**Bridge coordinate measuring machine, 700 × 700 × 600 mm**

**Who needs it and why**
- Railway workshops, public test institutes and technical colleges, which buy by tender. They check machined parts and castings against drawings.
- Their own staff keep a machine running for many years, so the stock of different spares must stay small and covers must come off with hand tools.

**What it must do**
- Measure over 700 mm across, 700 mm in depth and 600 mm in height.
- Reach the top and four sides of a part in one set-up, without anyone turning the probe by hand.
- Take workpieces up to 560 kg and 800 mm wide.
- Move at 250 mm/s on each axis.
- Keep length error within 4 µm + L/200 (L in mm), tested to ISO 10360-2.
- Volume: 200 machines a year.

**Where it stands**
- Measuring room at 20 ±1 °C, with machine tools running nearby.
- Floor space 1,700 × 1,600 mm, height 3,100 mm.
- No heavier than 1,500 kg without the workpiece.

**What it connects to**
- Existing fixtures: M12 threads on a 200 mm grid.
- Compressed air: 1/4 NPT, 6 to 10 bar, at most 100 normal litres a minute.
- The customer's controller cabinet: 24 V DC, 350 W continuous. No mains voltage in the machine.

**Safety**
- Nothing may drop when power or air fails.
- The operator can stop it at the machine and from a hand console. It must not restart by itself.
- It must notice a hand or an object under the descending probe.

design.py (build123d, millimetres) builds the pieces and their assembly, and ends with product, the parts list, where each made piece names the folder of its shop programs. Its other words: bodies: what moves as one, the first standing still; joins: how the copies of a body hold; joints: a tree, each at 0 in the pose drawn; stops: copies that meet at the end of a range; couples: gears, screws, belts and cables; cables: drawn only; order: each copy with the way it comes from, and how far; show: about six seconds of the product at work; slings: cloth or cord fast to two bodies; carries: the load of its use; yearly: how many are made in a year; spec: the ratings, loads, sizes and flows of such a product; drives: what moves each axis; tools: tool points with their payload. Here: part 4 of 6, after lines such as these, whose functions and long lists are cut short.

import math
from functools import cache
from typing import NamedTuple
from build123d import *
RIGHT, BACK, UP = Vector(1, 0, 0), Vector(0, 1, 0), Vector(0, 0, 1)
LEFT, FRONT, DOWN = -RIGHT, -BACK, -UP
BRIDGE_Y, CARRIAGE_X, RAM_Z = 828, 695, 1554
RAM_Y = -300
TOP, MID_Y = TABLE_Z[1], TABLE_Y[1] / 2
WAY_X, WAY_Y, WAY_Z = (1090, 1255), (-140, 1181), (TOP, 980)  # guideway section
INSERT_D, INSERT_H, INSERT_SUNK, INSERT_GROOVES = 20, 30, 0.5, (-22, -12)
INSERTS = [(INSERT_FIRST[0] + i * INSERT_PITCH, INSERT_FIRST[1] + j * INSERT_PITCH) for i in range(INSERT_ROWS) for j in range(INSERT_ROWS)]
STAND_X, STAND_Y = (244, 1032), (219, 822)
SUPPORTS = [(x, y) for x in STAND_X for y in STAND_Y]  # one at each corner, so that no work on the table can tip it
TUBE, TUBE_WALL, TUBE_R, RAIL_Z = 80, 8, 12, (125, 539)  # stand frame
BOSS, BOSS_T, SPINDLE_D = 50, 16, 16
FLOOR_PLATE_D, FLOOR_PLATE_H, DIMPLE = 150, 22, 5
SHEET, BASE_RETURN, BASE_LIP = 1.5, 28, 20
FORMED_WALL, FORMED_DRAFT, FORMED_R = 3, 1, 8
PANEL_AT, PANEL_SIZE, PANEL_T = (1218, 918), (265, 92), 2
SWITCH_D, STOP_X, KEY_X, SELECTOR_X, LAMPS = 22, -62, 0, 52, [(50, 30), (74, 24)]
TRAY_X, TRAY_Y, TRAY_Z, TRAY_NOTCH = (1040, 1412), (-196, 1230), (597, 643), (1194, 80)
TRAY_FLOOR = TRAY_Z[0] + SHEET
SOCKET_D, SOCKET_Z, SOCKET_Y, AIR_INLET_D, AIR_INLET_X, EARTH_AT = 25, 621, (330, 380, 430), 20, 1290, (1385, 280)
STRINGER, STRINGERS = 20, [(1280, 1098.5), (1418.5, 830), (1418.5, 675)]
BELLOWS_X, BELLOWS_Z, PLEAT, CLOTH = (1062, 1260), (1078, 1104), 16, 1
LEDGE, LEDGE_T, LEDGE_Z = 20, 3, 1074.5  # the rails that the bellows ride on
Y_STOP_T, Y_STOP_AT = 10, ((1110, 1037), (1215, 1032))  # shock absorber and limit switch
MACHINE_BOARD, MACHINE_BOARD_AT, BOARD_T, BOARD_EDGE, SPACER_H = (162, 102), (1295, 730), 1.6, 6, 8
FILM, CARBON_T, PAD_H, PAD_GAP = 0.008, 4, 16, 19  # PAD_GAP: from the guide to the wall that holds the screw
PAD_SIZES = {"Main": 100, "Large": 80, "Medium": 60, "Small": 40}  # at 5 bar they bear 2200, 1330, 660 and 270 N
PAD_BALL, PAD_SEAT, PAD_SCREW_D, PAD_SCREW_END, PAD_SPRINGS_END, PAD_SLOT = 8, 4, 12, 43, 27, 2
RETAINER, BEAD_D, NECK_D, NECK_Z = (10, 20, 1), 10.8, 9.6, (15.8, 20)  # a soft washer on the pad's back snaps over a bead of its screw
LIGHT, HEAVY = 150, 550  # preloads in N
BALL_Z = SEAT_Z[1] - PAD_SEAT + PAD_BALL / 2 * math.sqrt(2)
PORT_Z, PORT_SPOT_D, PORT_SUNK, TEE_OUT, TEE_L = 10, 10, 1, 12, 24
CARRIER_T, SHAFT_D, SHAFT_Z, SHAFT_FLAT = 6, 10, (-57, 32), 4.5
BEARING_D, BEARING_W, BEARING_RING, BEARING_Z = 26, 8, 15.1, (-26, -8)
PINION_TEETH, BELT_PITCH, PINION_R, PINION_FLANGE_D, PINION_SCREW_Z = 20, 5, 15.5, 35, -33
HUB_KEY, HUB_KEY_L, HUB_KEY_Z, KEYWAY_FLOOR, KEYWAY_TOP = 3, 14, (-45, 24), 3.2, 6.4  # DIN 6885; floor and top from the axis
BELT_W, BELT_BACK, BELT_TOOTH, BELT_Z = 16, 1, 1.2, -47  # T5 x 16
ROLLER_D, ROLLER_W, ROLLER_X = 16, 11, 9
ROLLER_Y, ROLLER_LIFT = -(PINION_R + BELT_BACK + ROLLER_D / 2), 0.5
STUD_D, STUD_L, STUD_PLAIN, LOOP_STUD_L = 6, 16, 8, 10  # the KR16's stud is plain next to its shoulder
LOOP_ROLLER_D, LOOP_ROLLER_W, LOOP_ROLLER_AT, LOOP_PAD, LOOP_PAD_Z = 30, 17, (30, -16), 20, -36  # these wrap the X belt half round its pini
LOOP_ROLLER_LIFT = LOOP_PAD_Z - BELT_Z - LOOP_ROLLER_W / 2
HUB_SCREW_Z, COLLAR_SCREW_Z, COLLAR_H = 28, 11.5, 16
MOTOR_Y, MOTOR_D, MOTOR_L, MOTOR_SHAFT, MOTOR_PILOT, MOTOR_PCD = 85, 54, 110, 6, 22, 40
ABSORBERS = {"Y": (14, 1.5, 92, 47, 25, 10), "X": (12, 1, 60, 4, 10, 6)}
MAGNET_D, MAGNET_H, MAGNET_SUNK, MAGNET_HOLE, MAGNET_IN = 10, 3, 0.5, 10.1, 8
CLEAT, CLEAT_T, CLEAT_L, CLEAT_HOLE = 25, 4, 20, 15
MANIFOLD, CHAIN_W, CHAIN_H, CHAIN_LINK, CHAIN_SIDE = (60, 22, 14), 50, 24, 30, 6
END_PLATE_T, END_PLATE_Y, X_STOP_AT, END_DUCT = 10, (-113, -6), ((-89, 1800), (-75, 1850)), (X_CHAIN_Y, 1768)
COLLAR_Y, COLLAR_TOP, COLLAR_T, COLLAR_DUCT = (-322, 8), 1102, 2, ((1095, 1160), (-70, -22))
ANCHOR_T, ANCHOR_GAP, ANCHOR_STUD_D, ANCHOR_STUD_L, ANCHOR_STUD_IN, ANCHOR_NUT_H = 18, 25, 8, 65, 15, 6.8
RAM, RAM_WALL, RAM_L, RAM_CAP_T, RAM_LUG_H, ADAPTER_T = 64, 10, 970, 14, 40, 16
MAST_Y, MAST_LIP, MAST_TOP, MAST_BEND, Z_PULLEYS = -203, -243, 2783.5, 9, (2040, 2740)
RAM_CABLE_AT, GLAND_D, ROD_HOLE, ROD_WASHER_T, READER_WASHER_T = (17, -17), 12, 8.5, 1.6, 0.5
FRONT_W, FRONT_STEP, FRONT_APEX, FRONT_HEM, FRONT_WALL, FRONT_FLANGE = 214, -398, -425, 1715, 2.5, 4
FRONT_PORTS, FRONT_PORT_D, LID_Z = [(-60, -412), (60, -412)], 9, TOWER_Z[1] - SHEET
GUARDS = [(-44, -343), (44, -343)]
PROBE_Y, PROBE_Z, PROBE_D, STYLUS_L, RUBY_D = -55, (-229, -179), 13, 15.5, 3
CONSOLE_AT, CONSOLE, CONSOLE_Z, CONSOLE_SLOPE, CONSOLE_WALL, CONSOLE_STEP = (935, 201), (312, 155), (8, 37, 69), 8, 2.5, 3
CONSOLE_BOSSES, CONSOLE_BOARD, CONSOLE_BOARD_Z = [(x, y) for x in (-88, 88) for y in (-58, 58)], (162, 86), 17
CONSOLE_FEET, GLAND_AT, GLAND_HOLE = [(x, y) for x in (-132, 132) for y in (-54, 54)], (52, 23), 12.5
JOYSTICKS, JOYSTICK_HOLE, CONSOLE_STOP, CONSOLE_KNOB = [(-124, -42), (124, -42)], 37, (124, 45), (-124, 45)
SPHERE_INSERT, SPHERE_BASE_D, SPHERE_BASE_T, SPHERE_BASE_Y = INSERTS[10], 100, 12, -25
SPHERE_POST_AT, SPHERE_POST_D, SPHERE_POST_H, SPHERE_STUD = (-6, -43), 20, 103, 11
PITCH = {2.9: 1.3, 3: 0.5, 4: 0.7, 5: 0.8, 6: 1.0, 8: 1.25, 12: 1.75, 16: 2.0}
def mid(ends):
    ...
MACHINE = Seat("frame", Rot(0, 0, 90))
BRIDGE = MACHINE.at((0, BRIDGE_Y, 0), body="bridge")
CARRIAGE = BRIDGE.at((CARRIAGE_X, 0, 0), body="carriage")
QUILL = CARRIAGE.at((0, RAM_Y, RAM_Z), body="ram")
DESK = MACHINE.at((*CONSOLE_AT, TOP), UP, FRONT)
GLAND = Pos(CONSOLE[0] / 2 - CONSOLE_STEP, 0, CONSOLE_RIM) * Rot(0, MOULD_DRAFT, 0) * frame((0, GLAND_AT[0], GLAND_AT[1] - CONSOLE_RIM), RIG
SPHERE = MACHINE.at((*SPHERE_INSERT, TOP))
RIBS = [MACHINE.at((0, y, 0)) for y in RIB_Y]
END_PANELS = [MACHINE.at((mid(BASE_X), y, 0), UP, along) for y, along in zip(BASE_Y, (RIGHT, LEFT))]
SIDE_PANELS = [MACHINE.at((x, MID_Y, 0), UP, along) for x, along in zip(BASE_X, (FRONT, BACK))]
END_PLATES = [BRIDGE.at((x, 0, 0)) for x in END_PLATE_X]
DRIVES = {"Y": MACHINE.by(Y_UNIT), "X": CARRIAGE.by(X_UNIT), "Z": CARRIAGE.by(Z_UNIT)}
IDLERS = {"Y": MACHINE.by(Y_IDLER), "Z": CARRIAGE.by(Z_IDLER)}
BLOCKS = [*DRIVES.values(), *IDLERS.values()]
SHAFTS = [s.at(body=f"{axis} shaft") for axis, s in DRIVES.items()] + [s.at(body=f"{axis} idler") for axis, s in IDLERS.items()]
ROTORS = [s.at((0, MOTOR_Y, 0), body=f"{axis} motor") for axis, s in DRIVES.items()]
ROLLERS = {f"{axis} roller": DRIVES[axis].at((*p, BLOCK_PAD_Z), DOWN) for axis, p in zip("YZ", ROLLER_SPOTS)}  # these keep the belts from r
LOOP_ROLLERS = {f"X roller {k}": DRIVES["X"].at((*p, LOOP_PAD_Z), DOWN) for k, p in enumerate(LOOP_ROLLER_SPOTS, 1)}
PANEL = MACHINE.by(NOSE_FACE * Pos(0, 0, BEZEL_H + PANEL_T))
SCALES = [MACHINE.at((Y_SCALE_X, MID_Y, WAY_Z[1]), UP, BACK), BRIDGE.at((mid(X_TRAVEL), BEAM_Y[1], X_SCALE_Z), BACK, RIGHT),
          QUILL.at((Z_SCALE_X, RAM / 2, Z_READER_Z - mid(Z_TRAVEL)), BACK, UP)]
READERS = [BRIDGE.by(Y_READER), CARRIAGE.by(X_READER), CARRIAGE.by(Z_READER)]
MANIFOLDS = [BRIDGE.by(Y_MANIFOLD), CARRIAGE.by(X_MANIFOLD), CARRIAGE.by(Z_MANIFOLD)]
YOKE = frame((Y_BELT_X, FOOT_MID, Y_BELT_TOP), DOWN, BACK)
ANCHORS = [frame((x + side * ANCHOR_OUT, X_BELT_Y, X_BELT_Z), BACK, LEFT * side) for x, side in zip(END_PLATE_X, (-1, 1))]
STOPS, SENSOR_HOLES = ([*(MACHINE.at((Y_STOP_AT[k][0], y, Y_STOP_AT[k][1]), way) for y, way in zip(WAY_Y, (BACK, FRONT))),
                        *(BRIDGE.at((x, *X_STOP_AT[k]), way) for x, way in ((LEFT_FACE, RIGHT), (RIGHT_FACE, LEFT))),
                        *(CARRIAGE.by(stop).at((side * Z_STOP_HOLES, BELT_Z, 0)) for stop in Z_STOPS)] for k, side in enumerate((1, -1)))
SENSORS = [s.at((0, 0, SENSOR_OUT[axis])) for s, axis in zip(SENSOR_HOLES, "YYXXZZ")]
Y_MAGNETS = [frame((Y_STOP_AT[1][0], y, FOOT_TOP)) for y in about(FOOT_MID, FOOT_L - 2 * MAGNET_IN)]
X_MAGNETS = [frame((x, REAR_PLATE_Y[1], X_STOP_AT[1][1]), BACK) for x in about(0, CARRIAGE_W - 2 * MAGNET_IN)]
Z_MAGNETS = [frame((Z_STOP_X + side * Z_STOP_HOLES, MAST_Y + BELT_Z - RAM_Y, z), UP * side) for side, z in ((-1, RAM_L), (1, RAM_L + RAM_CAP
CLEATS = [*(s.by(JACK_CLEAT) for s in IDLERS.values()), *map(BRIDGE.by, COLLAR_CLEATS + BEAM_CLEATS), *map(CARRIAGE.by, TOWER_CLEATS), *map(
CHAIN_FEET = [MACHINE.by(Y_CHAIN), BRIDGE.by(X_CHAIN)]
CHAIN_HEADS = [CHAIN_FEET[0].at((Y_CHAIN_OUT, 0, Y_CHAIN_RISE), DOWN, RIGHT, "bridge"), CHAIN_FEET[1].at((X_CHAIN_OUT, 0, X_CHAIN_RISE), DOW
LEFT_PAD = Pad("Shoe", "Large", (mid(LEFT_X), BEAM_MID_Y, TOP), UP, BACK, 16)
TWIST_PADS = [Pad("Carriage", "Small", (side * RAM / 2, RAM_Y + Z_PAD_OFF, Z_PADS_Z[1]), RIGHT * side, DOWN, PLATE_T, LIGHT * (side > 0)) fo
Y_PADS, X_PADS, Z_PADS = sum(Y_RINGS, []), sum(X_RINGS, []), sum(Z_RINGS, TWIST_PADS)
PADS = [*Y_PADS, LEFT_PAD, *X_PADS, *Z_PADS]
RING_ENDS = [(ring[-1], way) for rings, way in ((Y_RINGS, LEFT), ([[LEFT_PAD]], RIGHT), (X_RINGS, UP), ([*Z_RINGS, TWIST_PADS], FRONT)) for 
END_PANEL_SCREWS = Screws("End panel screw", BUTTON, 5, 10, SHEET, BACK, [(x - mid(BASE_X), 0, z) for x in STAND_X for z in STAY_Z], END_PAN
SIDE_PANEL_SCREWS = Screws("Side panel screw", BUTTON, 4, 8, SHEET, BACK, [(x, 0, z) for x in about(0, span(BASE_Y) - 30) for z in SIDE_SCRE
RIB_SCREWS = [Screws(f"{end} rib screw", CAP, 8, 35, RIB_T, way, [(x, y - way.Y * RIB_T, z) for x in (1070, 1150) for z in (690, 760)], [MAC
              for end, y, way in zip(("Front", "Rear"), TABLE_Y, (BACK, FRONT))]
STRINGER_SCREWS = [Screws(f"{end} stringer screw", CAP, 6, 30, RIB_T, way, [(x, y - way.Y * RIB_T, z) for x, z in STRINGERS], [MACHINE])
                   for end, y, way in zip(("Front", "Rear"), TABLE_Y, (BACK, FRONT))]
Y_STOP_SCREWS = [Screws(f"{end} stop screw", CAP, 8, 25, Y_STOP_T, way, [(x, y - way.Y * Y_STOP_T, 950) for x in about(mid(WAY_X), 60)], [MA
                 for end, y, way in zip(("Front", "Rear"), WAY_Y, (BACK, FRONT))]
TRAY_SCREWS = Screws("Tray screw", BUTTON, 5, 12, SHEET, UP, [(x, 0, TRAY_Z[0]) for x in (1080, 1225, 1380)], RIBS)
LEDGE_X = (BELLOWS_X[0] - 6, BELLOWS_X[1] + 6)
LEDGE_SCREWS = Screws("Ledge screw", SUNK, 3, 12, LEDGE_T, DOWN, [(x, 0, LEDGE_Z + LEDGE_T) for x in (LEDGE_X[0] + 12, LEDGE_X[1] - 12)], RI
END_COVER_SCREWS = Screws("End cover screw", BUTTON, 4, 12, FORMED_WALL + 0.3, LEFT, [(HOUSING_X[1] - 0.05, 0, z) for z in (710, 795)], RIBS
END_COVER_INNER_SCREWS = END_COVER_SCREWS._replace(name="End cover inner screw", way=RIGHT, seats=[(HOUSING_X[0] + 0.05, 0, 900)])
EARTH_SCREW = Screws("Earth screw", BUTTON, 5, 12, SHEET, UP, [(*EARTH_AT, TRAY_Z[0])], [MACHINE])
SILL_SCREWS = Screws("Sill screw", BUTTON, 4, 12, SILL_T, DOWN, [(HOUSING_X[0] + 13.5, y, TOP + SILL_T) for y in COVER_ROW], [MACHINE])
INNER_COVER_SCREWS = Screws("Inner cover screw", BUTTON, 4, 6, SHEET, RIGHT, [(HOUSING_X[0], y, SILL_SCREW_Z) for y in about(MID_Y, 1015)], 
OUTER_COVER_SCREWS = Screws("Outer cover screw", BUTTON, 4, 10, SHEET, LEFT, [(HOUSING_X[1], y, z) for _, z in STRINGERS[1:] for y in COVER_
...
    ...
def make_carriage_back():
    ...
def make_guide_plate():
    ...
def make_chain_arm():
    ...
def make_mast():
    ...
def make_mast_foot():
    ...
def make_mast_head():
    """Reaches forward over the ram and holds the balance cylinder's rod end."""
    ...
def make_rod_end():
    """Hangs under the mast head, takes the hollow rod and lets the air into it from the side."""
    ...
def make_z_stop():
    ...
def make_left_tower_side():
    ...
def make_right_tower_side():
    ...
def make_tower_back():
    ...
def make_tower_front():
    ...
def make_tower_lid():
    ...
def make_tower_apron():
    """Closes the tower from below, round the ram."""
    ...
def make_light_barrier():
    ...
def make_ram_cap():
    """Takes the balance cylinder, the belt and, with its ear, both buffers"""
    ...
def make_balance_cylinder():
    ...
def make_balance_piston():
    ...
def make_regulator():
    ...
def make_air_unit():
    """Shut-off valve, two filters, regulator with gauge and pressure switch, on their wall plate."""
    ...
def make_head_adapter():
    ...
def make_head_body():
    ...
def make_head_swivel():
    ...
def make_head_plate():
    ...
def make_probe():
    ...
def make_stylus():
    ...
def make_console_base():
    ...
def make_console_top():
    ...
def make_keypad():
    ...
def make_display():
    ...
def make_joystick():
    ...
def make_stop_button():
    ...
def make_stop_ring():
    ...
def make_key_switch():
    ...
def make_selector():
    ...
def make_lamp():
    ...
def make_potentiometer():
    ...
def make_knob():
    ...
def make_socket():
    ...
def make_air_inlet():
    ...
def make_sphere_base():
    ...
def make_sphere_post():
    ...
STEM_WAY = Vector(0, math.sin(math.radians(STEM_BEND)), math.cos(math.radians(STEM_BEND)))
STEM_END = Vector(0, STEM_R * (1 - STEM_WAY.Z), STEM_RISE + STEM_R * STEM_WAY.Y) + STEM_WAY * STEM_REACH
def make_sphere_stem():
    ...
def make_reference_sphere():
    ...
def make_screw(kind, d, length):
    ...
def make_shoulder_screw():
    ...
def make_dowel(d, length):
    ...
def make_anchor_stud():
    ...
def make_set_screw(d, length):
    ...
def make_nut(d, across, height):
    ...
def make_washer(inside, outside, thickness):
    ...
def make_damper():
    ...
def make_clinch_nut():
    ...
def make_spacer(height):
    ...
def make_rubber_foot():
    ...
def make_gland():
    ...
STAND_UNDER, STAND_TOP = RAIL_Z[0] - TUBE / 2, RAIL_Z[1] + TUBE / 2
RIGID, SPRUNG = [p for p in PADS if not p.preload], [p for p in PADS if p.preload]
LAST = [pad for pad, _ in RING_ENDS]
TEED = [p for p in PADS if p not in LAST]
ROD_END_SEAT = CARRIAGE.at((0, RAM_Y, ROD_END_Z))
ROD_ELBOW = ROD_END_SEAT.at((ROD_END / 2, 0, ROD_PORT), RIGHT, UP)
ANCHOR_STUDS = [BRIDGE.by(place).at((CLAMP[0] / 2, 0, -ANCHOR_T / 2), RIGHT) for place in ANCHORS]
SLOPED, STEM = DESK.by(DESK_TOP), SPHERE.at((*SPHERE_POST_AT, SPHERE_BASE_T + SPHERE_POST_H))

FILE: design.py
SWIVEL, WRIST = QUILL.at(body="swivel"), QUILL.at(body="wrist")
SCREWS = [END_PANEL_SCREWS, SIDE_PANEL_SCREWS, *RIB_SCREWS, *STRINGER_SCREWS, *Y_STOP_SCREWS, TRAY_SCREWS, LEDGE_SCREWS, END_COVER_SCREWS,
          END_COVER_INNER_SCREWS, EARTH_SCREW, SILL_SCREWS, INNER_COVER_SCREWS, OUTER_COVER_SCREWS, MACHINE_BOARD_SCREWS, CARRIAGE_BOARD_SCREWS,
          AIR_UNIT_SCREWS, REGULATOR_SCREWS, BLOCK_SCREWS, BRAKE_SCREWS, HAT_SCREWS, MOTOR_SCREWS, POST_SCREWS, X_UNIT_SCREWS, NIP_GUARD_SCREWS, CLEAT_SCREWS,
          JACK_SCREWS, CLAMP_SCREWS, YOKE_SCREWS, STRIKER_SCREWS, *READER_SCREWS, Z_READER_SCREWS, PLATE_SCREWS, MANIFOLD_SCREWS, CHAIN_FOOT_SCREWS, Y_CHAIN_SCREWS, X_CHAIN_SCREWS,
          CHAIN_ARM_SCREWS, KEEPER_SCREWS, TONGUE_SCREWS, FOOT_SCREWS, SHOE_SCREWS, *SADDLE_SCREWS, *BEAM_SCREWS, END_PLATE_SCREWS, *CAP_SCREWS, *COLUMN_SCREWS,
          *COLUMN_BACK_SCREWS, COLLAR_SCREWS, COVER_CLEAT_SCREWS, END_CLEAT_SCREWS, CLIP_SCREWS, WALL_SCREWS, BACK_SCREWS, GUIDE_SCREWS, MAST_FOOT_SCREWS,
          MAST_SCREWS, MAST_HEAD_SCREWS, ROD_SCREW, Z_STOP_SCREWS, *TOWER_SCREWS, TOE_SCREWS, FRONT_SCREWS, TOWER_BACK_SCREWS, LID_SCREWS, LID_SPACER_SCREWS, APRON_SCREWS,
          RAM_CAP_SCREWS, ADAPTER_SCREWS, HEAD_SCREWS, CONSOLE_SCREWS, CONSOLE_BOARD_SCREWS, JOYSTICK_SCREWS, SPHERE_SCREW]
DOWELS = [GUIDEWAY_DOWELS, FOOT_DOWELS, *SADDLE_DOWELS, *BEAM_DOWELS, WALL_DOWELS, BACK_DOWELS, GUIDE_DOWELS, ADAPTER_DOWELS, HEAD_DOWELS]


def link_of(pad):
    return BRIDGE if pad in (*Y_PADS, LEFT_PAD) else CARRIAGE


def floating(pad):
    return link_of(pad).by(pad.place * Pos(0, 0, FILM))


def at_port(pad, way):
    """The fitting of a pad whose hose arrives heading along way."""
    return floating(pad).at((PAD_SIZES[pad.size] / 2 - PORT_SUNK, 0, PORT_Z), RIGHT, DOWN * way.dot(pad.normal.cross(pad.port)))


def behind(row):
    """Clinch nuts behind the second sheet that a row of screws passes."""
    return [s.at(p, row.way) for s in row.on for p in ahead(row, row.grip + SHEET)[0]]


SEATS = {
    "Floor plate": [MACHINE.at((*p, 0)) for p in SUPPORTS],
    "Levelling spindle": [MACHINE.at((*p, FLOOR_PLATE_H - DIMPLE)) for p in SUPPORTS],
    "Side rail": [MACHINE.at((x, MID_Y, z)) for z in RAIL_Z for x in STAND_X],
    "Cross rail": [MACHINE.at((mid(STAND_X), y, z)) for z in RAIL_Z for y in STAND_Y],
    "Stand post": [MACHINE.at((*p, mid(RAIL_Z))) for p in SUPPORTS],
    "Stand boss": [MACHINE.at((*p, STAND_UNDER - BOSS_T)) for p in SUPPORTS],
    "Damper seat": [MACHINE.at((*p, STAND_TOP)) for p in SUPPORTS],
    "Panel stay": [s.at(p, FRONT) for s in END_PANELS for p in ahead(END_PANEL_SCREWS, SHEET)[0]],

    "Damper": [MACHINE.at((*p, STAND_TOP + BOSS_T)) for p in SUPPORTS],
    "Stand locknut": [MACHINE.at((*p, STAND_UNDER - BOSS_T), DOWN) for p in SUPPORTS],
    "End panel": END_PANELS,
    "Side panel": SIDE_PANELS,
    "Clinch nut": behind(SIDE_PANEL_SCREWS) + behind(COLUMN_BACK_SCREWS[0]) + behind(COLUMN_BACK_SCREWS[1]) + behind(TOWER_BACK_SCREWS),
    "Table": [MACHINE],
    "Guideway": [MACHINE],
    "Table insert": [MACHINE.at((*p, TOP - INSERT_SUNK)) for p in INSERTS],
    "Rib": RIBS,
    "Stringer": [MACHINE.at((x, 0, z)) for x, z in STRINGERS],
    "Sill": [MACHINE],
    "Bellows ledge": [MACHINE.at((x, MID_Y, LEDGE_Z), UP, along) for x, along in zip(LEDGE_X, (RIGHT, LEFT))],
    "Tray": [MACHINE],
    "Inner cover": [MACHINE],
    "Outer cover": [MACHINE],
    "Nose": [MACHINE],
    "Tail": [MACHINE],
    "Switch panel": [PANEL],
    "Stop ring": [PANEL.at((STOP_X, 0, 0)), SLOPED.at((*CONSOLE_STOP, 0))],
    "Stop button": [PANEL.at((STOP_X, 0, 1)), SLOPED.at((*CONSOLE_STOP, 1))],
    "Key switch": [PANEL.at((KEY_X, 0, 0))],
    "Selector": [PANEL.at((SELECTOR_X, 0, 0))],
    "Switch nut": [PANEL.at((x, 0, -PANEL_T - FORMED_WALL), DOWN) for x in (STOP_X, KEY_X, SELECTOR_X)] + [SLOPED.at((*CONSOLE_STOP, -CONSOLE_WALL), DOWN)],
    "Lamp": [PANEL.at((*p, 0)) for p in LAMPS],
    "Socket": [MACHINE.at((TRAY_X[1], y, SOCKET_Z), RIGHT, BACK) for y in SOCKET_Y],
    "Air inlet": [MACHINE.at((AIR_INLET_X, TRAY_Y[1], SOCKET_Z), BACK, RIGHT)],
    "Socket nut": [MACHINE.at((TRAY_X[1] - SHEET, y, SOCKET_Z), LEFT, BACK) for y in SOCKET_Y],
    "Inlet nut": [MACHINE.at((AIR_INLET_X, TRAY_Y[1] - SHEET, SOCKET_Z), FRONT, RIGHT)],
    "Earth nut": [MACHINE.at((*EARTH_AT, TRAY_FLOOR + z)) for z in (0, 4.7)],
    "Air unit": [AIR_UNIT_SEAT],
    "Machine board": [MACHINE_BOARD_SEAT],
    "Carriage board": CARRIAGE_BOARD_SCREWS.on,
    "Board spacer": [s.at((*p[:2], -SPACER_H)) for row in (MACHINE_BOARD_SCREWS, CARRIAGE_BOARD_SCREWS) for s in row.on for p in row.seats],
    "Y stop": [MACHINE.at((0, y + side * Y_STOP_T / 2, 0)) for y, side in zip(WAY_Y, (-1, 1))],
    "Front bellows": [MACHINE.at((mid(BELLOWS_X), WAY_Y[0], BELLOWS_Z[0] - 0.5))],
    "Rear bellows": [MACHINE.at((mid(BELLOWS_X), BRIDGE_Y + COLLAR_Y[1], BELLOWS_Z[0] - 0.5))],
    "Chain end": CHAIN_FEET + CHAIN_HEADS,
    "Main pad": [floating(p) for p in PADS if p.size == "Main"],
    "Main carbon face": [floating(p) for p in PADS if p.size == "Main"],
    "Large pad": [floating(p) for p in PADS if p.size == "Large"],
    "Large carbon face": [floating(p) for p in PADS if p.size == "Large"],
    "Medium pad": [floating(p) for p in PADS if p.size == "Medium"],
    "Medium carbon face": [floating(p) for p in PADS if p.size == "Medium"],
    "Small pad": [floating(p) for p in PADS if p.size == "Small"],
    "Small carbon face": [floating(p) for p in PADS if p.size == "Small"],
    "Ball seat": [floating(p) for p in PADS],
    "Pad retainer": [floating(p).at((0, 0, PAD_H)) for p in PADS],
    "Air elbow": [at_port(p, way) for p, way in RING_ENDS] + [ROD_ELBOW],
    "Air tee": [at_port(p, p.normal.cross(p.port)) for p in TEED],
    "Ball screw": [floating(p) for p in RIGID],
    "Spring screw": [floating(p) for p in SPRUNG],
    "Light springs": [floating(p) for p in SPRUNG if p.preload == LIGHT],
    "Heavy springs": [floating(p) for p in SPRUNG if p.preload == HEAVY],
    "Pad ball": [floating(p).at((0, 0, BALL_Z)) for p in SPRUNG],
    "Pad locknut": [floating(p).at((0, 0, PAD_GAP + p.wall - FILM)) for p in PADS],
    "Manifold": MANIFOLDS,
    "Blanking plug": [MANIFOLDS[2].at((-MANIFOLD[0] / 2, 2, MANIFOLD[2] / 2), LEFT)],
    "Bearing block": BLOCKS[:1] + BLOCKS[2:],
    "X bearing block": [DRIVES["X"]],
    "Nip guard": [DRIVES["X"]],
    "Bearing outer ring": [s.at((0, 0, z)) for s in BLOCKS for z in BEARING_Z],
    "Bearing inner ring": [s.at((0, 0, z)) for s in SHAFTS for z in BEARING_Z],
    "Bearing spacer": BLOCKS,
    "Shaft spacer": SHAFTS,
    "Drive shaft": SHAFTS,
    "Pinion": SHAFTS,
    "Hub key": [s.at((0, 0, z)) for z, shafts in zip(HUB_KEY_Z, (SHAFTS, SHAFTS[:3] + SHAFTS[4:])) for s in shafts],
    "Wheel spacer": SHAFTS[:3],
    "Reduction wheel": SHAFTS[:3],
    "Idler collar": SHAFTS[3:],
    "Hub set screw": [s.at((SHAFT_FLAT + 6, 0, z), RIGHT) for k, s in enumerate(SHAFTS) for z in (PINION_SCREW_Z, HUB_SCREW_Z if k < 3 else COLLAR_SCREW_Z)],
    "Motor bracket": BLOCKS[:3],
    "Motor": BLOCKS[:3],
    "Motor rotor": ROTORS,
    "Motor pinion": ROTORS,
    "Motor set screw": [s.at((MOTOR_SHAFT / 2 + 4.5, 0, HUB_SCREW_Z), RIGHT) for s in ROTORS],
    "Motor belt": BLOCKS[:3],
    "Y belt": [DRIVES["Y"].at(along=BACK)],
    "X belt": [BRIDGE],
    "X belt loop": [DRIVES["X"]],
    "Z belt": [DRIVES["Z"].at(along=FRONT)],
    "Roller stud": [*ROLLERS.values()],
    "Roller": [s.at(body=name) for name, s in ROLLERS.items()],
    "Loop roller stud": [*LOOP_ROLLERS.values()],
    "Loop roller": [s.at(body=name) for name, s in LOOP_ROLLERS.items()],
    "Brake": [IDLERS["Z"]],
    "Brake rotor": SHAFTS[4:],
    "Y drive plate": [DRIVES["Y"]],
    "Y idler plate": [IDLERS["Y"]],
    "X drive plate": [DRIVES["X"]],
    "Drive post": [s.at((*p[:2], 0)) for s in POST_SCREWS.on for p in POST_SCREWS.seats],
    "Cleat": CLEATS,
    "Jack nut": [s.at((CLEAT_T, 0, CLEAT_HOLE), RIGHT) for s in JACK_SCREWS.on],
    "Belt clamp": [s.at((0, 0, BELT_BACK)) for s in CLAMP_SCREWS.on],
    "Belt yoke": [BRIDGE.by(YOKE)],
    "Belt anchor": [*map(BRIDGE.by, ANCHORS)],
    "Anchor stud": [s.at((0, 0, ANCHOR_STUD_L - ANCHOR_STUD_IN)) for s in ANCHOR_STUDS],
    "Anchor nut": [s.at((0, 0, z)) for z in (ANCHOR_GAP - ANCHOR_NUT_H, ANCHOR_GAP + END_PLATE_T) for s in ANCHOR_STUDS],
    "Drive tongue": [BRIDGE],
    "Scale carrier": SCALES,
    "Scale": SCALES,
    "Reader": READERS,
    "Reader plate": READERS[2:],
    "Reader washer": [s.at(p) for row in READER_SCREWS for s in row.on for p in ahead(row, READER_WASHER_T)[0]],
    "Magnet": [link.by(place).at((0, 0, -MAGNET_H - MAGNET_SUNK)) for link, places in ((BRIDGE, Y_MAGNETS), (CARRIAGE, X_MAGNETS), (QUILL, Z_MAGNETS)) for place in places],
    "Y absorber": STOPS[:2],
    "Y absorber nut": [s.at((0, 0, -Y_STOP_T), DOWN) for s in STOPS[:2]],
    "Striker": STRIKER_SCREWS.on,
    "X absorber": STOPS[2:4],
    "X absorber nut": [s.at((0, 0, -END_PLATE_T), DOWN) for s in STOPS[2:4]],
    "Buffer": STOPS[4:],
    "Limit switch": SENSORS,
    "Sensor nut": [s.at((0, 0, -t), DOWN) for s, t in zip(SENSOR_HOLES, (Y_STOP_T, Y_STOP_T, END_PLATE_T, END_PLATE_T))] + SENSOR_HOLES[4:]
                  + [CARRIAGE.at((*p, FRONT_HEM)) for p in GUARDS] + [PANEL.at((*p, -PANEL_T - FORMED_WALL), DOWN) for p in LAMPS] + [SLOPED.at((*CONSOLE_KNOB, 0))],
    "Drive foot": [BRIDGE],
    "Keeper": [BRIDGE],
    "Right column": [BRIDGE],
    "Left column": [BRIDGE],
    "Shoe": [BRIDGE],
    "Left saddle": [BRIDGE],
    "Right saddle": [BRIDGE],
    "Beam": [BRIDGE],
    "End plate": END_PLATES,
    "Left column cover": [BRIDGE],
    "Right column cover": [BRIDGE],
    "Left column panel": [BRIDGE],
    "Right column panel": [BRIDGE],
    "Left cap": [BRIDGE],
    "Right cap": [BRIDGE],
    "Beam cover": [BRIDGE],
    "Collar": [BRIDGE],
    "Edge grommet": [BRIDGE],
    "Cable clip": CLIP_SCREWS.on,
    "Carriage": [CARRIAGE],
    "Carriage roof": [CARRIAGE],
    "Carriage sole": [CARRIAGE],
    "Carriage back": [CARRIAGE],
    "Guide plate": [CARRIAGE],
    "Chain arm": [CARRIAGE],
    "Mast": [CARRIAGE],
    "Mast foot": [CARRIAGE],
    "Mast head": [CARRIAGE],
    "Z stop": Z_STOP_SCREWS.on,
    "Regulator": REGULATOR_SCREWS.on,
    "Balance piston": [CARRIAGE.at((0, RAM_Y, 0))],
    "Rod end": [ROD_END_SEAT],
    "Rod washer": [CARRIAGE.at((0, RAM_Y, MAST_TOP))],
    "Rod nut": [ROD_END_SEAT.at(up=DOWN)],
    "Left tower side": [CARRIAGE],
    "Right tower side": [CARRIAGE],
    "Tower back": [CARRIAGE],
    "Tower front": [CARRIAGE],
    "Tower lid": [CARRIAGE],
    "Tower apron": [CARRIAGE],
    "Lid spacer": [CARRIAGE.at((*p[:2], MAST_TOP)) for p in LID_SPACER_SCREWS.seats],
    "Light barrier": [CARRIAGE.at((*p, FRONT_HEM - SHEET)) for p in GUARDS],
    "Ram": [QUILL],
    "Ram cap": [QUILL],
    "Balance cylinder": [QUILL],
    "Head adapter": [QUILL],
    "Head body": [QUILL],
    "Head swivel": [SWIVEL],
    "Head plate": [WRIST],
    "Probe": [WRIST.at((0, PROBE_Y, 0))],
    "Stylus": [WRIST.at((0, PROBE_Y, PROBE_Z[0]))],
    "Console base": [DESK],
    "Console top": [DESK],
    "Console board": [DESK.at((0, 0, CONSOLE_BOARD_Z))],
    "Console foot": [DESK.at((*p, CONSOLE_Z[0])) for p in CONSOLE_FEET],
    "Keypad": [SLOPED],
    "Display": [SLOPED],
    "Joystick": JOYSTICK_SCREWS.on,
    "Potentiometer": [SLOPED.at((*CONSOLE_KNOB, 0))],
    "Knob": [SLOPED.at((*CONSOLE_KNOB, 0))],
    "Gland": [DESK.by(GLAND), QUILL.at((*RAM_CABLE_AT, RAM_L + RAM_CAP_T))],
    "Gland nut": [DESK.by(GLAND).at((0, 0, -CONSOLE_WALL), DOWN)],
    "Sphere base": [SPHERE],
    "Sphere post": [SPHERE.at((*SPHERE_POST_AT, SPHERE_BASE_T))],
    "Sphere stem": [STEM],
    "Reference sphere": [STEM.at(STEM_END, STEM_WAY)],
    **{row.name: [s.at(p, -row.way) for s in row.on for p in row.seats] for row in SCREWS},
    **{row.name: [row.on.at(Vector(p) - row.way * (row.length / 2), row.way) for p in row.seats] for row in DOWELS},
}


def screwed(row):
    return [s.place * make_screw(row.kind, row.d, row.length) for s in SEATS[row.name]]


def pinned(row):
    return [s.place * make_dowel(row.d, row.length) for s in SEATS[row.name]]


if __name__ == "__main__":
    assembly = Compound(children=[
        *[s.place * make_floor_plate() for s in SEATS["Floor plate"]],  # Floor plate
        *[s.place * make_levelling_spindle() for s in SEATS["Levelling spindle"]],  # Levelling spindle
        *[s.place * make_side_rail() for s in SEATS["Side rail"]],  # Side rail
        *[s.place * make_cross_rail() for s in SEATS["Cross rail"]],  # Cross rail
        *[s.place * make_stand_post() for s in SEATS["Stand post"]],  # Stand post
        *[s.place * make_stand_boss() for s in SEATS["Stand boss"]],  # Stand boss
        *[s.place * make_damper_seat() for s in SEATS["Damper seat"]],  # Damper seat
        *[s.place * make_panel_stay() for s in SEATS["Panel stay"]],  # Panel stay
        *[s.place * make_damper() for s in SEATS["Damper"]],  # Damper
        *[s.place * make_nut(16, 24, 8) for s in SEATS["Stand locknut"]],  # Stand locknut
        *[s.place * make_end_panel() for s in SEATS["End panel"]],  # End panel
        *[s.place * make_side_panel() for s in SEATS["Side panel"]],  # Side panel
        *[s.place * make_clinch_nut() for s in SEATS["Clinch nut"]],  # Clinch nut
        *[s.place * make_table() for s in SEATS["Table"]],  # Table
        *[s.place * make_guideway() for s in SEATS["Guideway"]],  # Guideway
        *[s.place * make_table_insert() for s in SEATS["Table insert"]],  # Table insert
        *[s.place * make_rib() for s in SEATS["Rib"]],  # Rib
        *[s.place * make_stringer() for s in SEATS["Stringer"]],  # Stringer
        *[s.place * make_sill() for s in SEATS["Sill"]],  # Sill
        *[s.place * make_bellows_ledge() for s in SEATS["Bellows ledge"]],  # Bellows ledge
        *[s.place * make_tray() for s in SEATS["Tray"]],  # Tray
        *[s.place * make_inner_cover() for s in SEATS["Inner cover"]],  # Inner cover
        *[s.place * make_outer_cover() for s in SEATS["Outer cover"]],  # Outer cover
        *[s.place * make_nose() for s in SEATS["Nose"]],  # Nose
        *[s.place * make_tail() for s in SEATS["Tail"]],  # Tail
        *[s.place * make_switch_panel() for s in SEATS["Switch panel"]],  # Switch panel
        *[s.place * make_stop_ring() for s in SEATS["Stop ring"]],  # Stop ring
        *[s.place * make_stop_button() for s in SEATS["Stop button"]],  # Stop button
        *[s.place * make_key_switch() for s in SEATS["Key switch"]],  # Key switch
        *[s.place * make_selector() for s in SEATS["Selector"]],  # Selector
        *[s.place * make_nut(SWITCH_D, 27, 5) for s in SEATS["Switch nut"]],  # Switch nut
        *[s.place * make_lamp() for s in SEATS["Lamp"]],  # Lamp
        *[s.place * make_socket() for s in SEATS["Socket"]],  # Socket
        *[s.place * make_air_inlet() for s in SEATS["Air inlet"]],  # Air inlet
        *[s.place * make_nut(SOCKET_D, 30, 5) for s in SEATS["Socket nut"]],  # Socket nut
        *[s.place * make_nut(AIR_INLET_D, 30, 10) for s in SEATS["Inlet nut"]],  # Inlet nut
        *[s.place * make_nut(5, 8, 4.7) for s in SEATS["Earth nut"]],  # Earth nut
        *[s.place * make_air_unit() for s in SEATS["Air unit"]],  # Air unit
        *[s.place * make_machine_board() for s in SEATS["Machine board"]],  # Machine board
        *[s.place * make_carriage_board() for s in SEATS["Carriage board"]],  # Carriage board
        *[s.place * make_spacer(SPACER_H) for s in SEATS["Board spacer"]],  # Board spacer
        *[s.place * make_y_stop() for s in SEATS["Y stop"]],  # Y stop
        *[s.place * make_front_bellows() for s in SEATS["Front bellows"]],  # Front bellows
        *[s.place * make_rear_bellows() for s in SEATS["Rear bellows"]],  # Rear bellows
        *[s.place * make_chain_end() for s in SEATS["Chain end"]],  # Chain end
        *[s.place * make_main_pad() for s in SEATS["Main pad"]],  # Main pad
        *[s.place * make_carbon_face("Main") for s in SEATS["Main carbon face"]],  # Main carbon face
        *[s.place * make_large_pad() for s in SEATS["Large pad"]],  # Large pad
        *[s.place * make_carbon_face("Large") for s in SEATS["Large carbon face"]],  # Large carbon face
        *[s.place * make_medium_pad() for s in SEATS["Medium pad"]],  # Medium pad
        *[s.place * make_carbon_face("Medium") for s in SEATS["Medium carbon face"]],  # Medium carbon face
        *[s.place * make_small_pad() for s in SEATS["Small pad"]],  # Small pad
        *[s.place * make_carbon_face("Small") for s in SEATS["Small carbon face"]],  # Small carbon face
        *[s.place * make_ball_seat() for s in SEATS["Ball seat"]],  # Ball seat
        *[s.place * make_washer(*RETAINER) for s in SEATS["Pad retainer"]],  # Pad retainer
        *[s.place * make_air_fitting(outlet=False) for s in SEATS["Air elbow"]],  # Air elbow
        *[s.place * make_air_fitting() for s in SEATS["Air tee"]],  # Air tee
        *[s.place * make_ball_screw() for s in SEATS["Ball screw"]],  # Ball screw
        *[s.place * make_spring_screw() for s in SEATS["Spring screw"]],  # Spring screw
        *[s.place * make_disc_springs(18) for s in SEATS["Light springs"]],  # Light springs
        *[s.place * make_disc_springs(7) for s in SEATS["Heavy springs"]],  # Heavy springs
        *[s.place * make_ball() for s in SEATS["Pad ball"]],  # Pad ball
        *[s.place * make_nut(PAD_SCREW_D, 18, 6) for s in SEATS["Pad locknut"]],  # Pad locknut
        *[s.place * make_manifold() for s in SEATS["Manifold"]],  # Manifold
        *[s.place * make_blanking_plug() for s in SEATS["Blanking plug"]],  # Blanking plug
        *[s.place * make_bearing_block() for s in SEATS["Bearing block"]],  # Bearing block
        *[s.place * make_x_bearing_block() for s in SEATS["X bearing block"]],  # X bearing block
        *[s.place * make_nip_guard() for s in SEATS["Nip guard"]],  # Nip guard
        *[s.place * make_bearing_ring(BEARING_RING + 0.1, BEARING_D) for s in SEATS["Bearing outer ring"]],  # Bearing outer ring
        *[s.place * make_bearing_ring(SHAFT_D, BEARING_RING) for s in SEATS["Bearing inner ring"]],  # Bearing inner ring
        *[s.place * make_bearing_spacer() for s in SEATS["Bearing spacer"]],  # Bearing spacer
        *[s.place * make_shaft_spacer() for s in SEATS["Shaft spacer"]],  # Shaft spacer
        *[s.place * make_drive_shaft() for s in SEATS["Drive shaft"]],  # Drive shaft
        *[s.place * make_pinion() for s in SEATS["Pinion"]],  # Pinion
        *[s.place * make_hub_key() for s in SEATS["Hub key"]],  # Hub key
        *[s.place * make_wheel_spacer() for s in SEATS["Wheel spacer"]],  # Wheel spacer
        *[s.place * make_reduction_wheel() for s in SEATS["Reduction wheel"]],  # Reduction wheel
        *[s.place * make_idler_collar() for s in SEATS["Idler collar"]],  # Idler collar
        *[s.place * make_set_screw(4, 6) for s in SEATS["Hub set screw"]],  # Hub set screw
        *[s.place * make_motor_bracket() for s in SEATS["Motor bracket"]],  # Motor bracket
        *[s.place * make_motor() for s in SEATS["Motor"]],  # Motor
        *[s.place * make_motor_rotor() for s in SEATS["Motor rotor"]],  # Motor rotor
        *[s.place * make_motor_pinion() for s in SEATS["Motor pinion"]],  # Motor pinion
        *[s.place * make_set_screw(3, 5) for s in SEATS["Motor set screw"]],  # Motor set screw
        *[s.place * make_motor_belt() for s in SEATS["Motor belt"]],  # Motor belt
        *[s.place * make_y_belt() for s in SEATS["Y belt"]],  # Y belt
        *[s.place * make_x_belt() for s in SEATS["X belt"]],  # X belt
        *[s.place * make_x_belt_loop() for s in SEATS["X belt loop"]],  # X belt loop
        *[s.place * make_z_belt() for s in SEATS["Z belt"]],  # Z belt
        *[s.place * make_roller_stud(ROLLER_W, ROLLER_LIFT, STUD_L) for s in SEATS["Roller stud"]],  # Roller stud
        *[s.place * make_roller(ROLLER_D, ROLLER_W, ROLLER_LIFT) for s in SEATS["Roller"]],  # Roller
        *[s.place * make_roller_stud(LOOP_ROLLER_W, LOOP_ROLLER_LIFT, LOOP_STUD_L) for s in SEATS["Loop roller stud"]],  # Loop roller stud
        *[s.place * make_roller(LOOP_ROLLER_D, LOOP_ROLLER_W, LOOP_ROLLER_LIFT) for s in SEATS["Loop roller"]],  # Loop roller
        *[s.place * make_brake() for s in SEATS["Brake"]],  # Brake
        *[s.place * make_brake_rotor() for s in SEATS["Brake rotor"]],  # Brake rotor
        *[s.place * make_y_drive_plate() for s in SEATS["Y drive plate"]],  # Y drive plate
        *[s.place * make_y_idler_plate() for s in SEATS["Y idler plate"]],  # Y idler plate
        *[s.place * make_x_drive_plate() for s in SEATS["X drive plate"]],  # X drive plate
        *[s.place * make_drive_post() for s in SEATS["Drive post"]],  # Drive post
        *[s.place * make_cleat() for s in SEATS["Cleat"]],  # Cleat
        *[s.place * make_nut(4, 7, 3.2) for s in SEATS["Jack nut"]],  # Jack nut
        *[s.place * make_belt_clamp() for s in SEATS["Belt clamp"]],  # Belt clamp
        *[s.place * make_belt_yoke() for s in SEATS["Belt yoke"]],  # Belt yoke
        *[s.place * make_belt_anchor() for s in SEATS["Belt anchor"]],  # Belt anchor
        *[s.place * make_anchor_stud() for s in SEATS["Anchor stud"]],  # Anchor stud
        *[s.place * make_nut(ANCHOR_STUD_D, 13, ANCHOR_NUT_H) for s in SEATS["Anchor nut"]],  # Anchor nut
        *[s.place * make_drive_tongue() for s in SEATS["Drive tongue"]],  # Drive tongue
        *[s.place * make_scale_carrier() for s in SEATS["Scale carrier"]],  # Scale carrier
        *[s.place * make_scale() for s in SEATS["Scale"]],  # Scale
        *[s.place * make_reader() for s in SEATS["Reader"]],  # Reader
        *[s.place * make_reader_plate() for s in SEATS["Reader plate"]],  # Reader plate
        *[s.place * make_washer(3.2, 7, READER_WASHER_T) for s in SEATS["Reader washer"]],  # Reader washer
        *[s.place * make_magnet() for s in SEATS["Magnet"]],  # Magnet
        *[s.place * make_absorber("Y") for s in SEATS["Y absorber"]],  # Y absorber
        *[s.place * make_nut(14, 21, 7) for s in SEATS["Y absorber nut"]],  # Y absorber nut
        *[s.place * make_striker() for s in SEATS["Striker"]],  # Striker
        *[s.place * make_absorber("X") for s in SEATS["X absorber"]],  # X absorber
        *[s.place * make_nut(12, 18, 6) for s in SEATS["X absorber nut"]],  # X absorber nut
        *[s.place * make_buffer() for s in SEATS["Buffer"]],  # Buffer
        *[s.place * make_limit_switch() for s in SEATS["Limit switch"]],  # Limit switch
        *[s.place * make_nut(8, 13, 4) for s in SEATS["Sensor nut"]],  # Sensor nut
        *[s.place * make_drive_foot() for s in SEATS["Drive foot"]],  # Drive foot
        *[s.place * make_keeper() for s in SEATS["Keeper"]],  # Keeper
        *[s.place * make_right_column() for s in SEATS["Right column"]],  # Right column
        *[s.place * make_left_column() for s in SEATS["Left column"]],  # Left column
        *[s.place * make_shoe() for s in SEATS["Shoe"]],  # Shoe
        *[s.place * make_left_saddle() for s in SEATS["Left saddle"]],  # Left saddle
        *[s.place * make_right_saddle() for s in SEATS["Right saddle"]],  # Right saddle
        *[s.place * make_beam() for s in SEATS["Beam"]],  # Beam
        *[s.place * make_end_plate() for s in SEATS["End plate"]],  # End plate
        *[s.place * make_left_column_cover() for s in SEATS["Left column cover"]],  # Left column cover
        *[s.place * make_right_column_cover() for s in SEATS["Right column cover"]],  # Right column cover

        *[s.place * make_left_column_panel() for s in SEATS["Left column panel"]],  # Left column panel
        *[s.place * make_right_column_panel() for s in SEATS["Right column panel"]],  # Right column panel
        *[s.place * make_left_cap() for s in SEATS["Left cap"]],  # Left cap
        *[s.place * make_right_cap() for s in SEATS["Right cap"]],  # Right cap
        *[s.place * make_beam_cover() for s in SEATS["Beam cover"]],  # Beam cover
        *[s.place * make_collar() for s in SEATS["Collar"]],  # Collar
        *[s.place * make_edge_grommet() for s in SEATS["Edge grommet"]],  # Edge grommet
        *[s.place * make_cable_clip() for s in SEATS["Cable clip"]],  # Cable clip
        *[s.place * make_carriage() for s in SEATS["Carriage"]],  # Carriage
        *[s.place * make_carriage_roof() for s in SEATS["Carriage roof"]],  # Carriage roof
        *[s.place * make_carriage_sole() for s in SEATS["Carriage sole"]],  # Carriage sole
        *[s.place * make_carriage_back() for s in SEATS["Carriage back"]],  # Carriage back
        *[s.place * make_guide_plate() for s in SEATS["Guide plate"]],  # Guide plate
        *[s.place * make_chain_arm() for s in SEATS["Chain arm"]],  # Chain arm
        *[s.place * make_mast() for s in SEATS["Mast"]],  # Mast
        *[s.place * make_mast_foot() for s in SEATS["Mast foot"]],  # Mast foot
        *[s.place * make_mast_head() for s in SEATS["Mast head"]],  # Mast head
        *[s.place * make_z_stop() for s in SEATS["Z stop"]],  # Z stop
        *[s.place * make_regulator() for s in SEATS["Regulator"]],  # Regulator
        *[s.place * make_balance_piston() for s in SEATS["Balance piston"]],  # Balance piston
        *[s.place * make_rod_end() for s in SEATS["Rod end"]],  # Rod end
        *[s.place * make_washer(6.4, 12, ROD_WASHER_T) for s in SEATS["Rod washer"]],  # Rod washer
        *[s.place * make_nut(6, 10, 3) for s in SEATS["Rod nut"]],  # Rod nut
        *[s.place * make_left_tower_side() for s in SEATS["Left tower side"]],  # Left tower side
        *[s.place * make_right_tower_side() for s in SEATS["Right tower side"]],  # Right tower side
        *[s.place * make_tower_back() for s in SEATS["Tower back"]],  # Tower back
        *[s.place * make_tower_front() for s in SEATS["Tower front"]],  # Tower front
        *[s.place * make_tower_lid() for s in SEATS["Tower lid"]],  # Tower lid
        *[s.place * make_tower_apron() for s in SEATS["Tower apron"]],  # Tower apron
        *[s.place * make_spacer(LID_Z - MAST_TOP) for s in SEATS["Lid spacer"]],  # Lid spacer
        *[s.place * make_light_barrier() for s in SEATS["Light barrier"]],  # Light barrier
        *[s.place * make_ram() for s in SEATS["Ram"]],  # Ram
        *[s.place * make_ram_cap() for s in SEATS["Ram cap"]],  # Ram cap
        *[s.place * make_balance_cylinder() for s in SEATS["Balance cylinder"]],  # Balance cylinder
        *[s.place * make_head_adapter() for s in SEATS["Head adapter"]],  # Head adapter
        *[s.place * make_head_body() for s in SEATS["Head body"]],  # Head body
        *[s.place * make_head_swivel() for s in SEATS["Head swivel"]],  # Head swivel
        *[s.place * make_head_plate() for s in SEATS["Head plate"]],  # Head plate
        *[s.place * make_probe() for s in SEATS["Probe"]],  # Probe
        *[s.place * make_stylus() for s in SEATS["Stylus"]],  # Stylus
        *[s.place * make_console_base() for s in SEATS["Console base"]],  # Console base
        *[s.place * make_console_top() for s in SEATS["Console top"]],  # Console top
        *[s.place * make_console_board() for s in SEATS["Console board"]],  # Console board
        *[s.place * make_rubber_foot() for s in SEATS["Console foot"]],  # Console foot
        *[s.place * make_keypad() for s in SEATS["Keypad"]],  # Keypad
        *[s.place * make_display() for s in SEATS["Display"]],  # Display
        *[s.place * make_joystick() for s in SEATS["Joystick"]],  # Joystick
        *[s.place * make_potentiometer() for s in SEATS["Potentiometer"]],  # Potentiometer
        *[s.place * make_knob() for s in SEATS["Knob"]],  # Knob
        *[s.place * make_gland() for s in SEATS["Gland"]],  # Gland
        *[s.place * make_nut(GLAND_D, 18, 6) for s in SEATS["Gland nut"]],  # Gland nut
        *[s.place * make_sphere_base() for s in SEATS["Sphere base"]],  # Sphere base
        *[s.place * make_sphere_post() for s in SEATS["Sphere post"]],  # Sphere post
        *[s.place * make_sphere_stem() for s in SEATS["Sphere stem"]],  # Sphere stem
        *[s.place * make_reference_sphere() for s in SEATS["Reference sphere"]],  # Reference sphere
        *screwed(END_PANEL_SCREWS),  # End panel screw
        *screwed(SIDE_PANEL_SCREWS),  # Side panel screw
        *screwed(RIB_SCREWS[0]),  # Front rib screw
        *screwed(RIB_SCREWS[1]),  # Rear rib screw
        *screwed(STRINGER_SCREWS[0]),  # Front stringer screw
        *screwed(STRINGER_SCREWS[1]),  # Rear stringer screw
        *screwed(Y_STOP_SCREWS[0]),  # Front stop screw
        *screwed(Y_STOP_SCREWS[1]),  # Rear stop screw
        *screwed(TRAY_SCREWS),  # Tray screw
        *screwed(LEDGE_SCREWS),  # Ledge screw
        *screwed(END_COVER_SCREWS),  # End cover screw
        *screwed(END_COVER_INNER_SCREWS),  # End cover inner screw
        *screwed(EARTH_SCREW),  # Earth screw
        *screwed(SILL_SCREWS),  # Sill screw
        *screwed(INNER_COVER_SCREWS),  # Inner cover screw
        *screwed(OUTER_COVER_SCREWS),  # Outer cover screw
        *screwed(MACHINE_BOARD_SCREWS),  # Machine board screw
        *screwed(CARRIAGE_BOARD_SCREWS),  # Carriage board screw
        *screwed(AIR_UNIT_SCREWS),  # Air unit screw
        *screwed(REGULATOR_SCREWS),  # Regulator screw
        *screwed(BLOCK_SCREWS),  # Block screw
        *screwed(BRAKE_SCREWS),  # Brake screw
        *screwed(HAT_SCREWS),  # Motor bracket screw
        *screwed(MOTOR_SCREWS),  # Motor screw
        *screwed(POST_SCREWS),  # Drive post screw
        *screwed(X_UNIT_SCREWS),  # X drive screw
        *screwed(NIP_GUARD_SCREWS),  # Nip guard screw
        *screwed(CLEAT_SCREWS),  # Cleat screw
        *screwed(JACK_SCREWS),  # Jack screw
        *screwed(CLAMP_SCREWS),  # Clamp screw
        *screwed(YOKE_SCREWS),  # Yoke screw
        *screwed(STRIKER_SCREWS),  # Striker screw
        *screwed(READER_SCREWS[0]),  # Y reader screw
        *screwed(READER_SCREWS[1]),  # X reader screw
        *screwed(Z_READER_SCREWS),  # Z reader screw
        *screwed(PLATE_SCREWS),  # Reader plate screw
        *screwed(MANIFOLD_SCREWS),  # Manifold screw
        *screwed(CHAIN_FOOT_SCREWS),  # Chain foot screw
        *screwed(Y_CHAIN_SCREWS),  # Y chain screw
        *screwed(X_CHAIN_SCREWS),  # X chain screw
        *screwed(CHAIN_ARM_SCREWS),  # Chain arm screw
        *screwed(KEEPER_SCREWS),  # Keeper screw
        *screwed(TONGUE_SCREWS),  # Tongue screw
        *screwed(FOOT_SCREWS),  # Foot screw
        *screwed(SHOE_SCREWS),  # Shoe screw
        *screwed(SADDLE_SCREWS[0]),  # Left saddle screw
        *screwed(SADDLE_SCREWS[1]),  # Right saddle screw
        *screwed(BEAM_SCREWS[0]),  # Left beam screw
        *screwed(BEAM_SCREWS[1]),  # Right beam screw
        *screwed(END_PLATE_SCREWS),  # End plate screw
        *screwed(CAP_SCREWS[0]),  # Left cap screw
        *screwed(CAP_SCREWS[1]),  # Right cap screw
        *screwed(COLUMN_SCREWS[0]),  # Left cover screw
        *screwed(COLUMN_SCREWS[1]),  # Right cover screw
        *screwed(COLUMN_BACK_SCREWS[0]),  # Left back screw
        *screwed(COLUMN_BACK_SCREWS[1]),  # Right back screw
        *screwed(COLLAR_SCREWS),  # Collar screw
        *screwed(COVER_CLEAT_SCREWS),  # Cover cleat screw
        *screwed(END_CLEAT_SCREWS),  # End cleat screw
        *screwed(CLIP_SCREWS),  # Clip screw
        *screwed(WALL_SCREWS),  # Carriage wall screw
        *screwed(BACK_SCREWS),  # Carriage back screw
        *screwed(GUIDE_SCREWS),  # Guide plate screw
        *screwed(MAST_FOOT_SCREWS),  # Mast foot screw
        *screwed(MAST_SCREWS),  # Mast screw
        *screwed(MAST_HEAD_SCREWS),  # Mast head screw
        *screwed(ROD_SCREW),  # Rod end screw
        *screwed(Z_STOP_SCREWS),  # Z stop screw
        *screwed(TOWER_SCREWS[0]),  # Left tower screw
        *screwed(TOWER_SCREWS[1]),  # Right tower screw
        *screwed(TOE_SCREWS),  # Tower toe screw
        *[s.place * make_shoulder_screw() for s in SEATS["Tower front screw"]],  # Tower front screw
        *screwed(TOWER_BACK_SCREWS),  # Tower back screw
        *screwed(LID_SCREWS),  # Lid screw
        *screwed(LID_SPACER_SCREWS),  # Lid spacer screw
        *screwed(APRON_SCREWS),  # Apron screw
        *screwed(RAM_CAP_SCREWS),  # Ram cap screw
        *screwed(ADAPTER_SCREWS),  # Adapter screw
        *screwed(HEAD_SCREWS),  # Head screw
        *screwed(CONSOLE_SCREWS),  # Console screw
        *screwed(CONSOLE_BOARD_SCREWS),  # Console board screw
        *screwed(JOYSTICK_SCREWS),  # Joystick screw
        *screwed(SPHERE_SCREW),  # Sphere base screw
        *pinned(GUIDEWAY_DOWELS),  # Guideway dowel
        *pinned(FOOT_DOWELS),  # Foot dowel
        *pinned(SADDLE_DOWELS[0]),  # Left saddle dowel
        *pinned(SADDLE_DOWELS[1]),  # Right saddle dowel
        *pinned(BEAM_DOWELS[0]),  # Left beam dowel
        *pinned(BEAM_DOWELS[1]),  # Right beam dowel
        *pinned(WALL_DOWELS),  # Carriage wall dowel
        *pinned(BACK_DOWELS),  # Carriage back dowel
        *pinned(GUIDE_DOWELS),  # Guide plate dowel
        *pinned(ADAPTER_DOWELS),  # Adapter dowel
        *pinned(HEAD_DOWELS),  # Head dowel
    ])


# ================================================================ the product's lists
AL_PLATE, AL_PROFILE, AL_SHEET = "aluminium 6061-T6", "aluminium 6063-T6", "aluminium 5052-H32"
STEEL, STEEL_SHEET, TURNING_STEEL, STAINLESS = "mild steel S235", "steel DC01", "free-cutting steel 11SMnPb30", "stainless steel 303"
WHITE, GREY, BLUE, DARK, BLACK_PAINT = "#dcdad2 paint", "#cfd2d3 plastic", "#1447a0 plastic", "#33383b paint", "black paint"
BARE, BLACK = "aluminium", "black plastic"
MOTOR = "DC servo motor 24 V 80 W, 0.25 Nm at 3000 rpm, with encoder"
BRAKE = "spring-applied brake 24 V 10 W, 5 Nm"  # holds 314 N, three times the ram's weight
CYLINDER = "low-friction air cylinder 25 x 620, hollow rod, 6 bar"  # carries the ram at 2.2 bar
HEAD = "motorised two-axis indexing probe head, servo actuator 24 V, 360 degrees on each axis in 144 steps"


def male(d, start, end, pitch=None):
    return {"male": True, "d": d, "pitch": pitch or PITCH[d], "from": [*start], "to": [*end]}


def female(d, start, end, pitch=None):
    return {**male(d, start, end, pitch), "male": False}


def threads_for(*rows, at=(Location(),), depth=None):
    return [female(row.d, a, b) for row in rows for place in at
            for a, b in zip(ahead(row, row.grip, place)[0], ahead(row, row.grip + (depth or thread_depth(row)), place)[0])]


def pad_screw_threads(host):
    return [female(PAD_SCREW_D, *(Vector(p.at) + p.normal * z for z in (PAD_GAP + 2, PAD_GAP + p.wall)), 1) for p in PADS if p.host == host]


def absorber_thread(axis):
    d, pitch, body, out, *_ = ABSORBERS[axis]
    return [male(d, (0, 0, out - body), (0, 0, out), pitch)]


BUSH = [male(SWITCH_D, (0, 0, 0), (0, 0, -16), 1.5)]


def made(name, material, finish, **more):
    return {name: {"folder": name.lower().replace(" ", "_"), "material": material, "finish": finish, **more}}


def bought(name, what, **more):
    return {name: {"bought": what, **more}}


def copies(name, only=None):
    return [f"{name}-{k}" for k in only or range(1, len(SEATS[name]) + 1)]


def pairs(first, second, how):
    return [[a, b, how] for a, b in zip(first, second)]


def put(name, way=UP, travel=60, only=None, also=None):
    """Steps that bring copies in from way, in their own frame; also names the other part of a bought unit."""
    steps = {}
    for k in only or range(1, len(SEATS[name]) + 1):
        key = (*SEATS[name][k - 1].way(way), k if also else 0)
        steps.setdefault(key, []).extend(copies(name, [k]) + (copies(also, [k]) if also else []))
    return [{"put": names, "from": [*key[:3]], "travel": travel} for key, names in steps.items()]


def fasten(*rows, on=None):
    """Steps for rows of screws; on picks among the frames that a row is repeated on."""
    return [step for row in rows for step in
            put(row.name, UP, row.length + 1, on and [(k - 1) * len(row.seats) + n + 1 for k in on for n in range(len(row.seats))])]


def pin(*rows):
    return [step for row in rows for step in put(row.name, UP, row.length)]


def aside(name, steps, way, travel):
    return [{"group": name, "steps": steps}, {"put": [f"@{name}"], "from": way, "travel": travel}]


def steered(names, *moves):
    return [{"put": names, "path": [MACHINE.point(move) for move in moves]}]


def aside_steered(name, steps, *moves):
    return [{"group": name, "steps": steps}, *steered([f"@{name}"], *moves)]


def laid_on(name, k=1, how="wound"):
    return [{"put": copies(name, [k]), "in_place": how}]


def pad_alone(pad, way, travel):
    n, k = PADS.index(pad) + 1, [p for p in PADS if p.size == pad.size].index(pad) + 1
    steps = put(f"{pad.size} pad", only=[k]) + put(f"{pad.size} carbon face", DOWN, 10, [k]) + put("Ball seat", UP, 10, [n]) + put("Pad retainer", UP, 10, [n])
    steps += put("Air tee", UP, 10, [TEED.index(pad) + 1]) if pad in TEED else put("Air elbow", UP, 10, [LAST.index(pad) + 1])
    return aside(f"pad {n}", steps, MACHINE.way(way), travel)


def pad_screw(pad):
    n = PADS.index(pad) + 1
    if not pad.preload:
        return put("Ball screw", UP, 30, [RIGID.index(pad) + 1]) + put("Pad locknut", UP, 14, [n])
    k, stack = [SPRUNG.index(pad) + 1], [[p for p in SPRUNG if p.preload == pad.preload].index(pad) + 1]
    steps = put("Spring screw", only=k) + put("Light springs" if pad.preload == LIGHT else "Heavy springs", DOWN, 15, stack) + put("Pad ball", DOWN, 10, k)
    return aside(f"pad screw {n}", steps, floating(pad).way(), 30) + put("Pad locknut", UP, 14, [n])


def fit_pads(pads, travel):
    """Each pad slides in along its guide, the inner ones first, and its screw then snaps through the retainer."""
    inner_first = sorted(pads, key=lambda p: abs(p.at[0]) > 0 if p in X_PADS else p not in TWIST_PADS)
    return [step for pad in inner_first for step in pad_alone(pad, -pad.port, travel) + pad_screw(pad)]


def block_steps(k):
    rings = [put("Bearing outer ring", UP, 35, [n], "Bearing inner ring") for n in (2 * k - 1, 2 * k)]
    housing = put("X bearing block") if k == 2 else put("Bearing block", only=[k - (k > 2)])
    rollers = {1: put("Roller stud", UP, 15, [1], "Roller"), 2: put("Loop roller stud", UP, 15, also="Loop roller"), 3: put("Roller stud", UP, 15, [2], "Roller")}
    return housing + rings[0] + put("Bearing spacer", UP, 30, [k]) + put("Shaft spacer", UP, 30, [k]) + rings[1] + rollers.get(k, [])


def spindle_steps(k):
    shaft = put("Drive shaft", only=[k]) + put("Hub key", LEFT, 5, [k]) + put("Pinion", DOWN, 35, [k]) + put("Hub set screw", UP, 15, [2 * k - 1])
    return block_steps(k) + aside(f"shaft {k}", shaft, BLOCKS[k - 1].way(DOWN), 100)


def fit_hub(k):
    hub = put("Wheel spacer", UP, 40, [k]) + put("Hub key", LEFT, 5, [5 + k]) + put("Reduction wheel", UP, 40, [k]) if k <= 3 else put("Idler collar", UP, 40, [k - 3])
    return hub + put("Hub set screw", UP, 10, [2 * k])


def fit_spindle(k):
    return aside(f"spindle {k}", spindle_steps(k), BLOCKS[k - 1].way(DOWN), 150) + fasten(BLOCK_SCREWS, on=[k])


def fit_motor(k):
    steps = (put("Motor bracket", only=[k]) + put("Motor", UP, 30, [k], "Motor rotor") + fasten(MOTOR_SCREWS, on=[k])
             + put("Motor pinion", DOWN, 30, [k]) + put("Motor set screw", UP, 8, [k]))
    return aside(f"motor {k}", steps, BLOCKS[k - 1].way(), 150) + laid_on("Motor belt", k) + fasten(HAT_SCREWS, on=[k])


def fit_cleats(*only):
    return put("Cleat", UP, 30, only) + fasten(CLEAT_SCREWS, on=only)


def fit_jack(k):
    return fit_cleats(k) + put("Jack nut", UP, 10, [k]) + fasten(JACK_SCREWS, on=[k])


def fit_stops(axis):
    only = [2 * "YXZ".index(axis) + n for n in (1, 2)]
    if axis == "Z":
        return put("Buffer", UP, 10) + put("Limit switch", DOWN, 30, only) + put("Sensor nut", UP, 22, only)
    return put(f"{axis} absorber", DOWN, 95) + put(f"{axis} absorber nut", UP, 50) + put("Limit switch", DOWN, 45, only) + put("Sensor nut", UP, 25, only)


def fit_reader(k, travel):
    return put("Reader", DOWN, travel, [k]) + put("Reader washer", UP, 10, [2 * k - 1, 2 * k]) + fasten(READER_SCREWS[k - 1])


def fit_scale(k):
    return put("Scale carrier", UP, 20, [k]) + put("Scale", UP, 20, [k])


def with_nuts(name, only, nuts, way, travel):
    """A sheet with its clinch nuts pressed in first."""
    return aside(f"{name} {only}", put(name, only=[only]) + put("Clinch nut", UP, 10, nuts), way, travel)


def nuts_near(row, side):
    """The clinch nuts of a row of screws that lie on one side of its frame."""
    first = 1 + sum(len(r.seats) * len(r.on) for r in CLINCHED[:CLINCHED.index(row)])
    return [first + k for k, p in enumerate(row.seats) if p[0] * side > 0]


CLINCHED = [SIDE_PANEL_SCREWS, *COLUMN_BACK_SCREWS, TOWER_BACK_SCREWS]
CLINCHED_IN = {("End panel", 1): [3, 4, 5, 6], ("End panel", 2): [1, 2, 7, 8],
               ("Left column panel", 1): nuts_near(COLUMN_BACK_SCREWS[0], 1), ("Right column panel", 1): nuts_near(COLUMN_BACK_SCREWS[1], 1),
               ("Left tower side", 1): nuts_near(TOWER_BACK_SCREWS, -1), ("Right tower side", 1): nuts_near(TOWER_BACK_SCREWS, 1)}


def fit_sheet(name, k, way, travel):
    return with_nuts(name, k, CLINCHED_IN[name, k], MACHINE.way(way), travel)


FROM_ABOVE = [0, 0, 1]
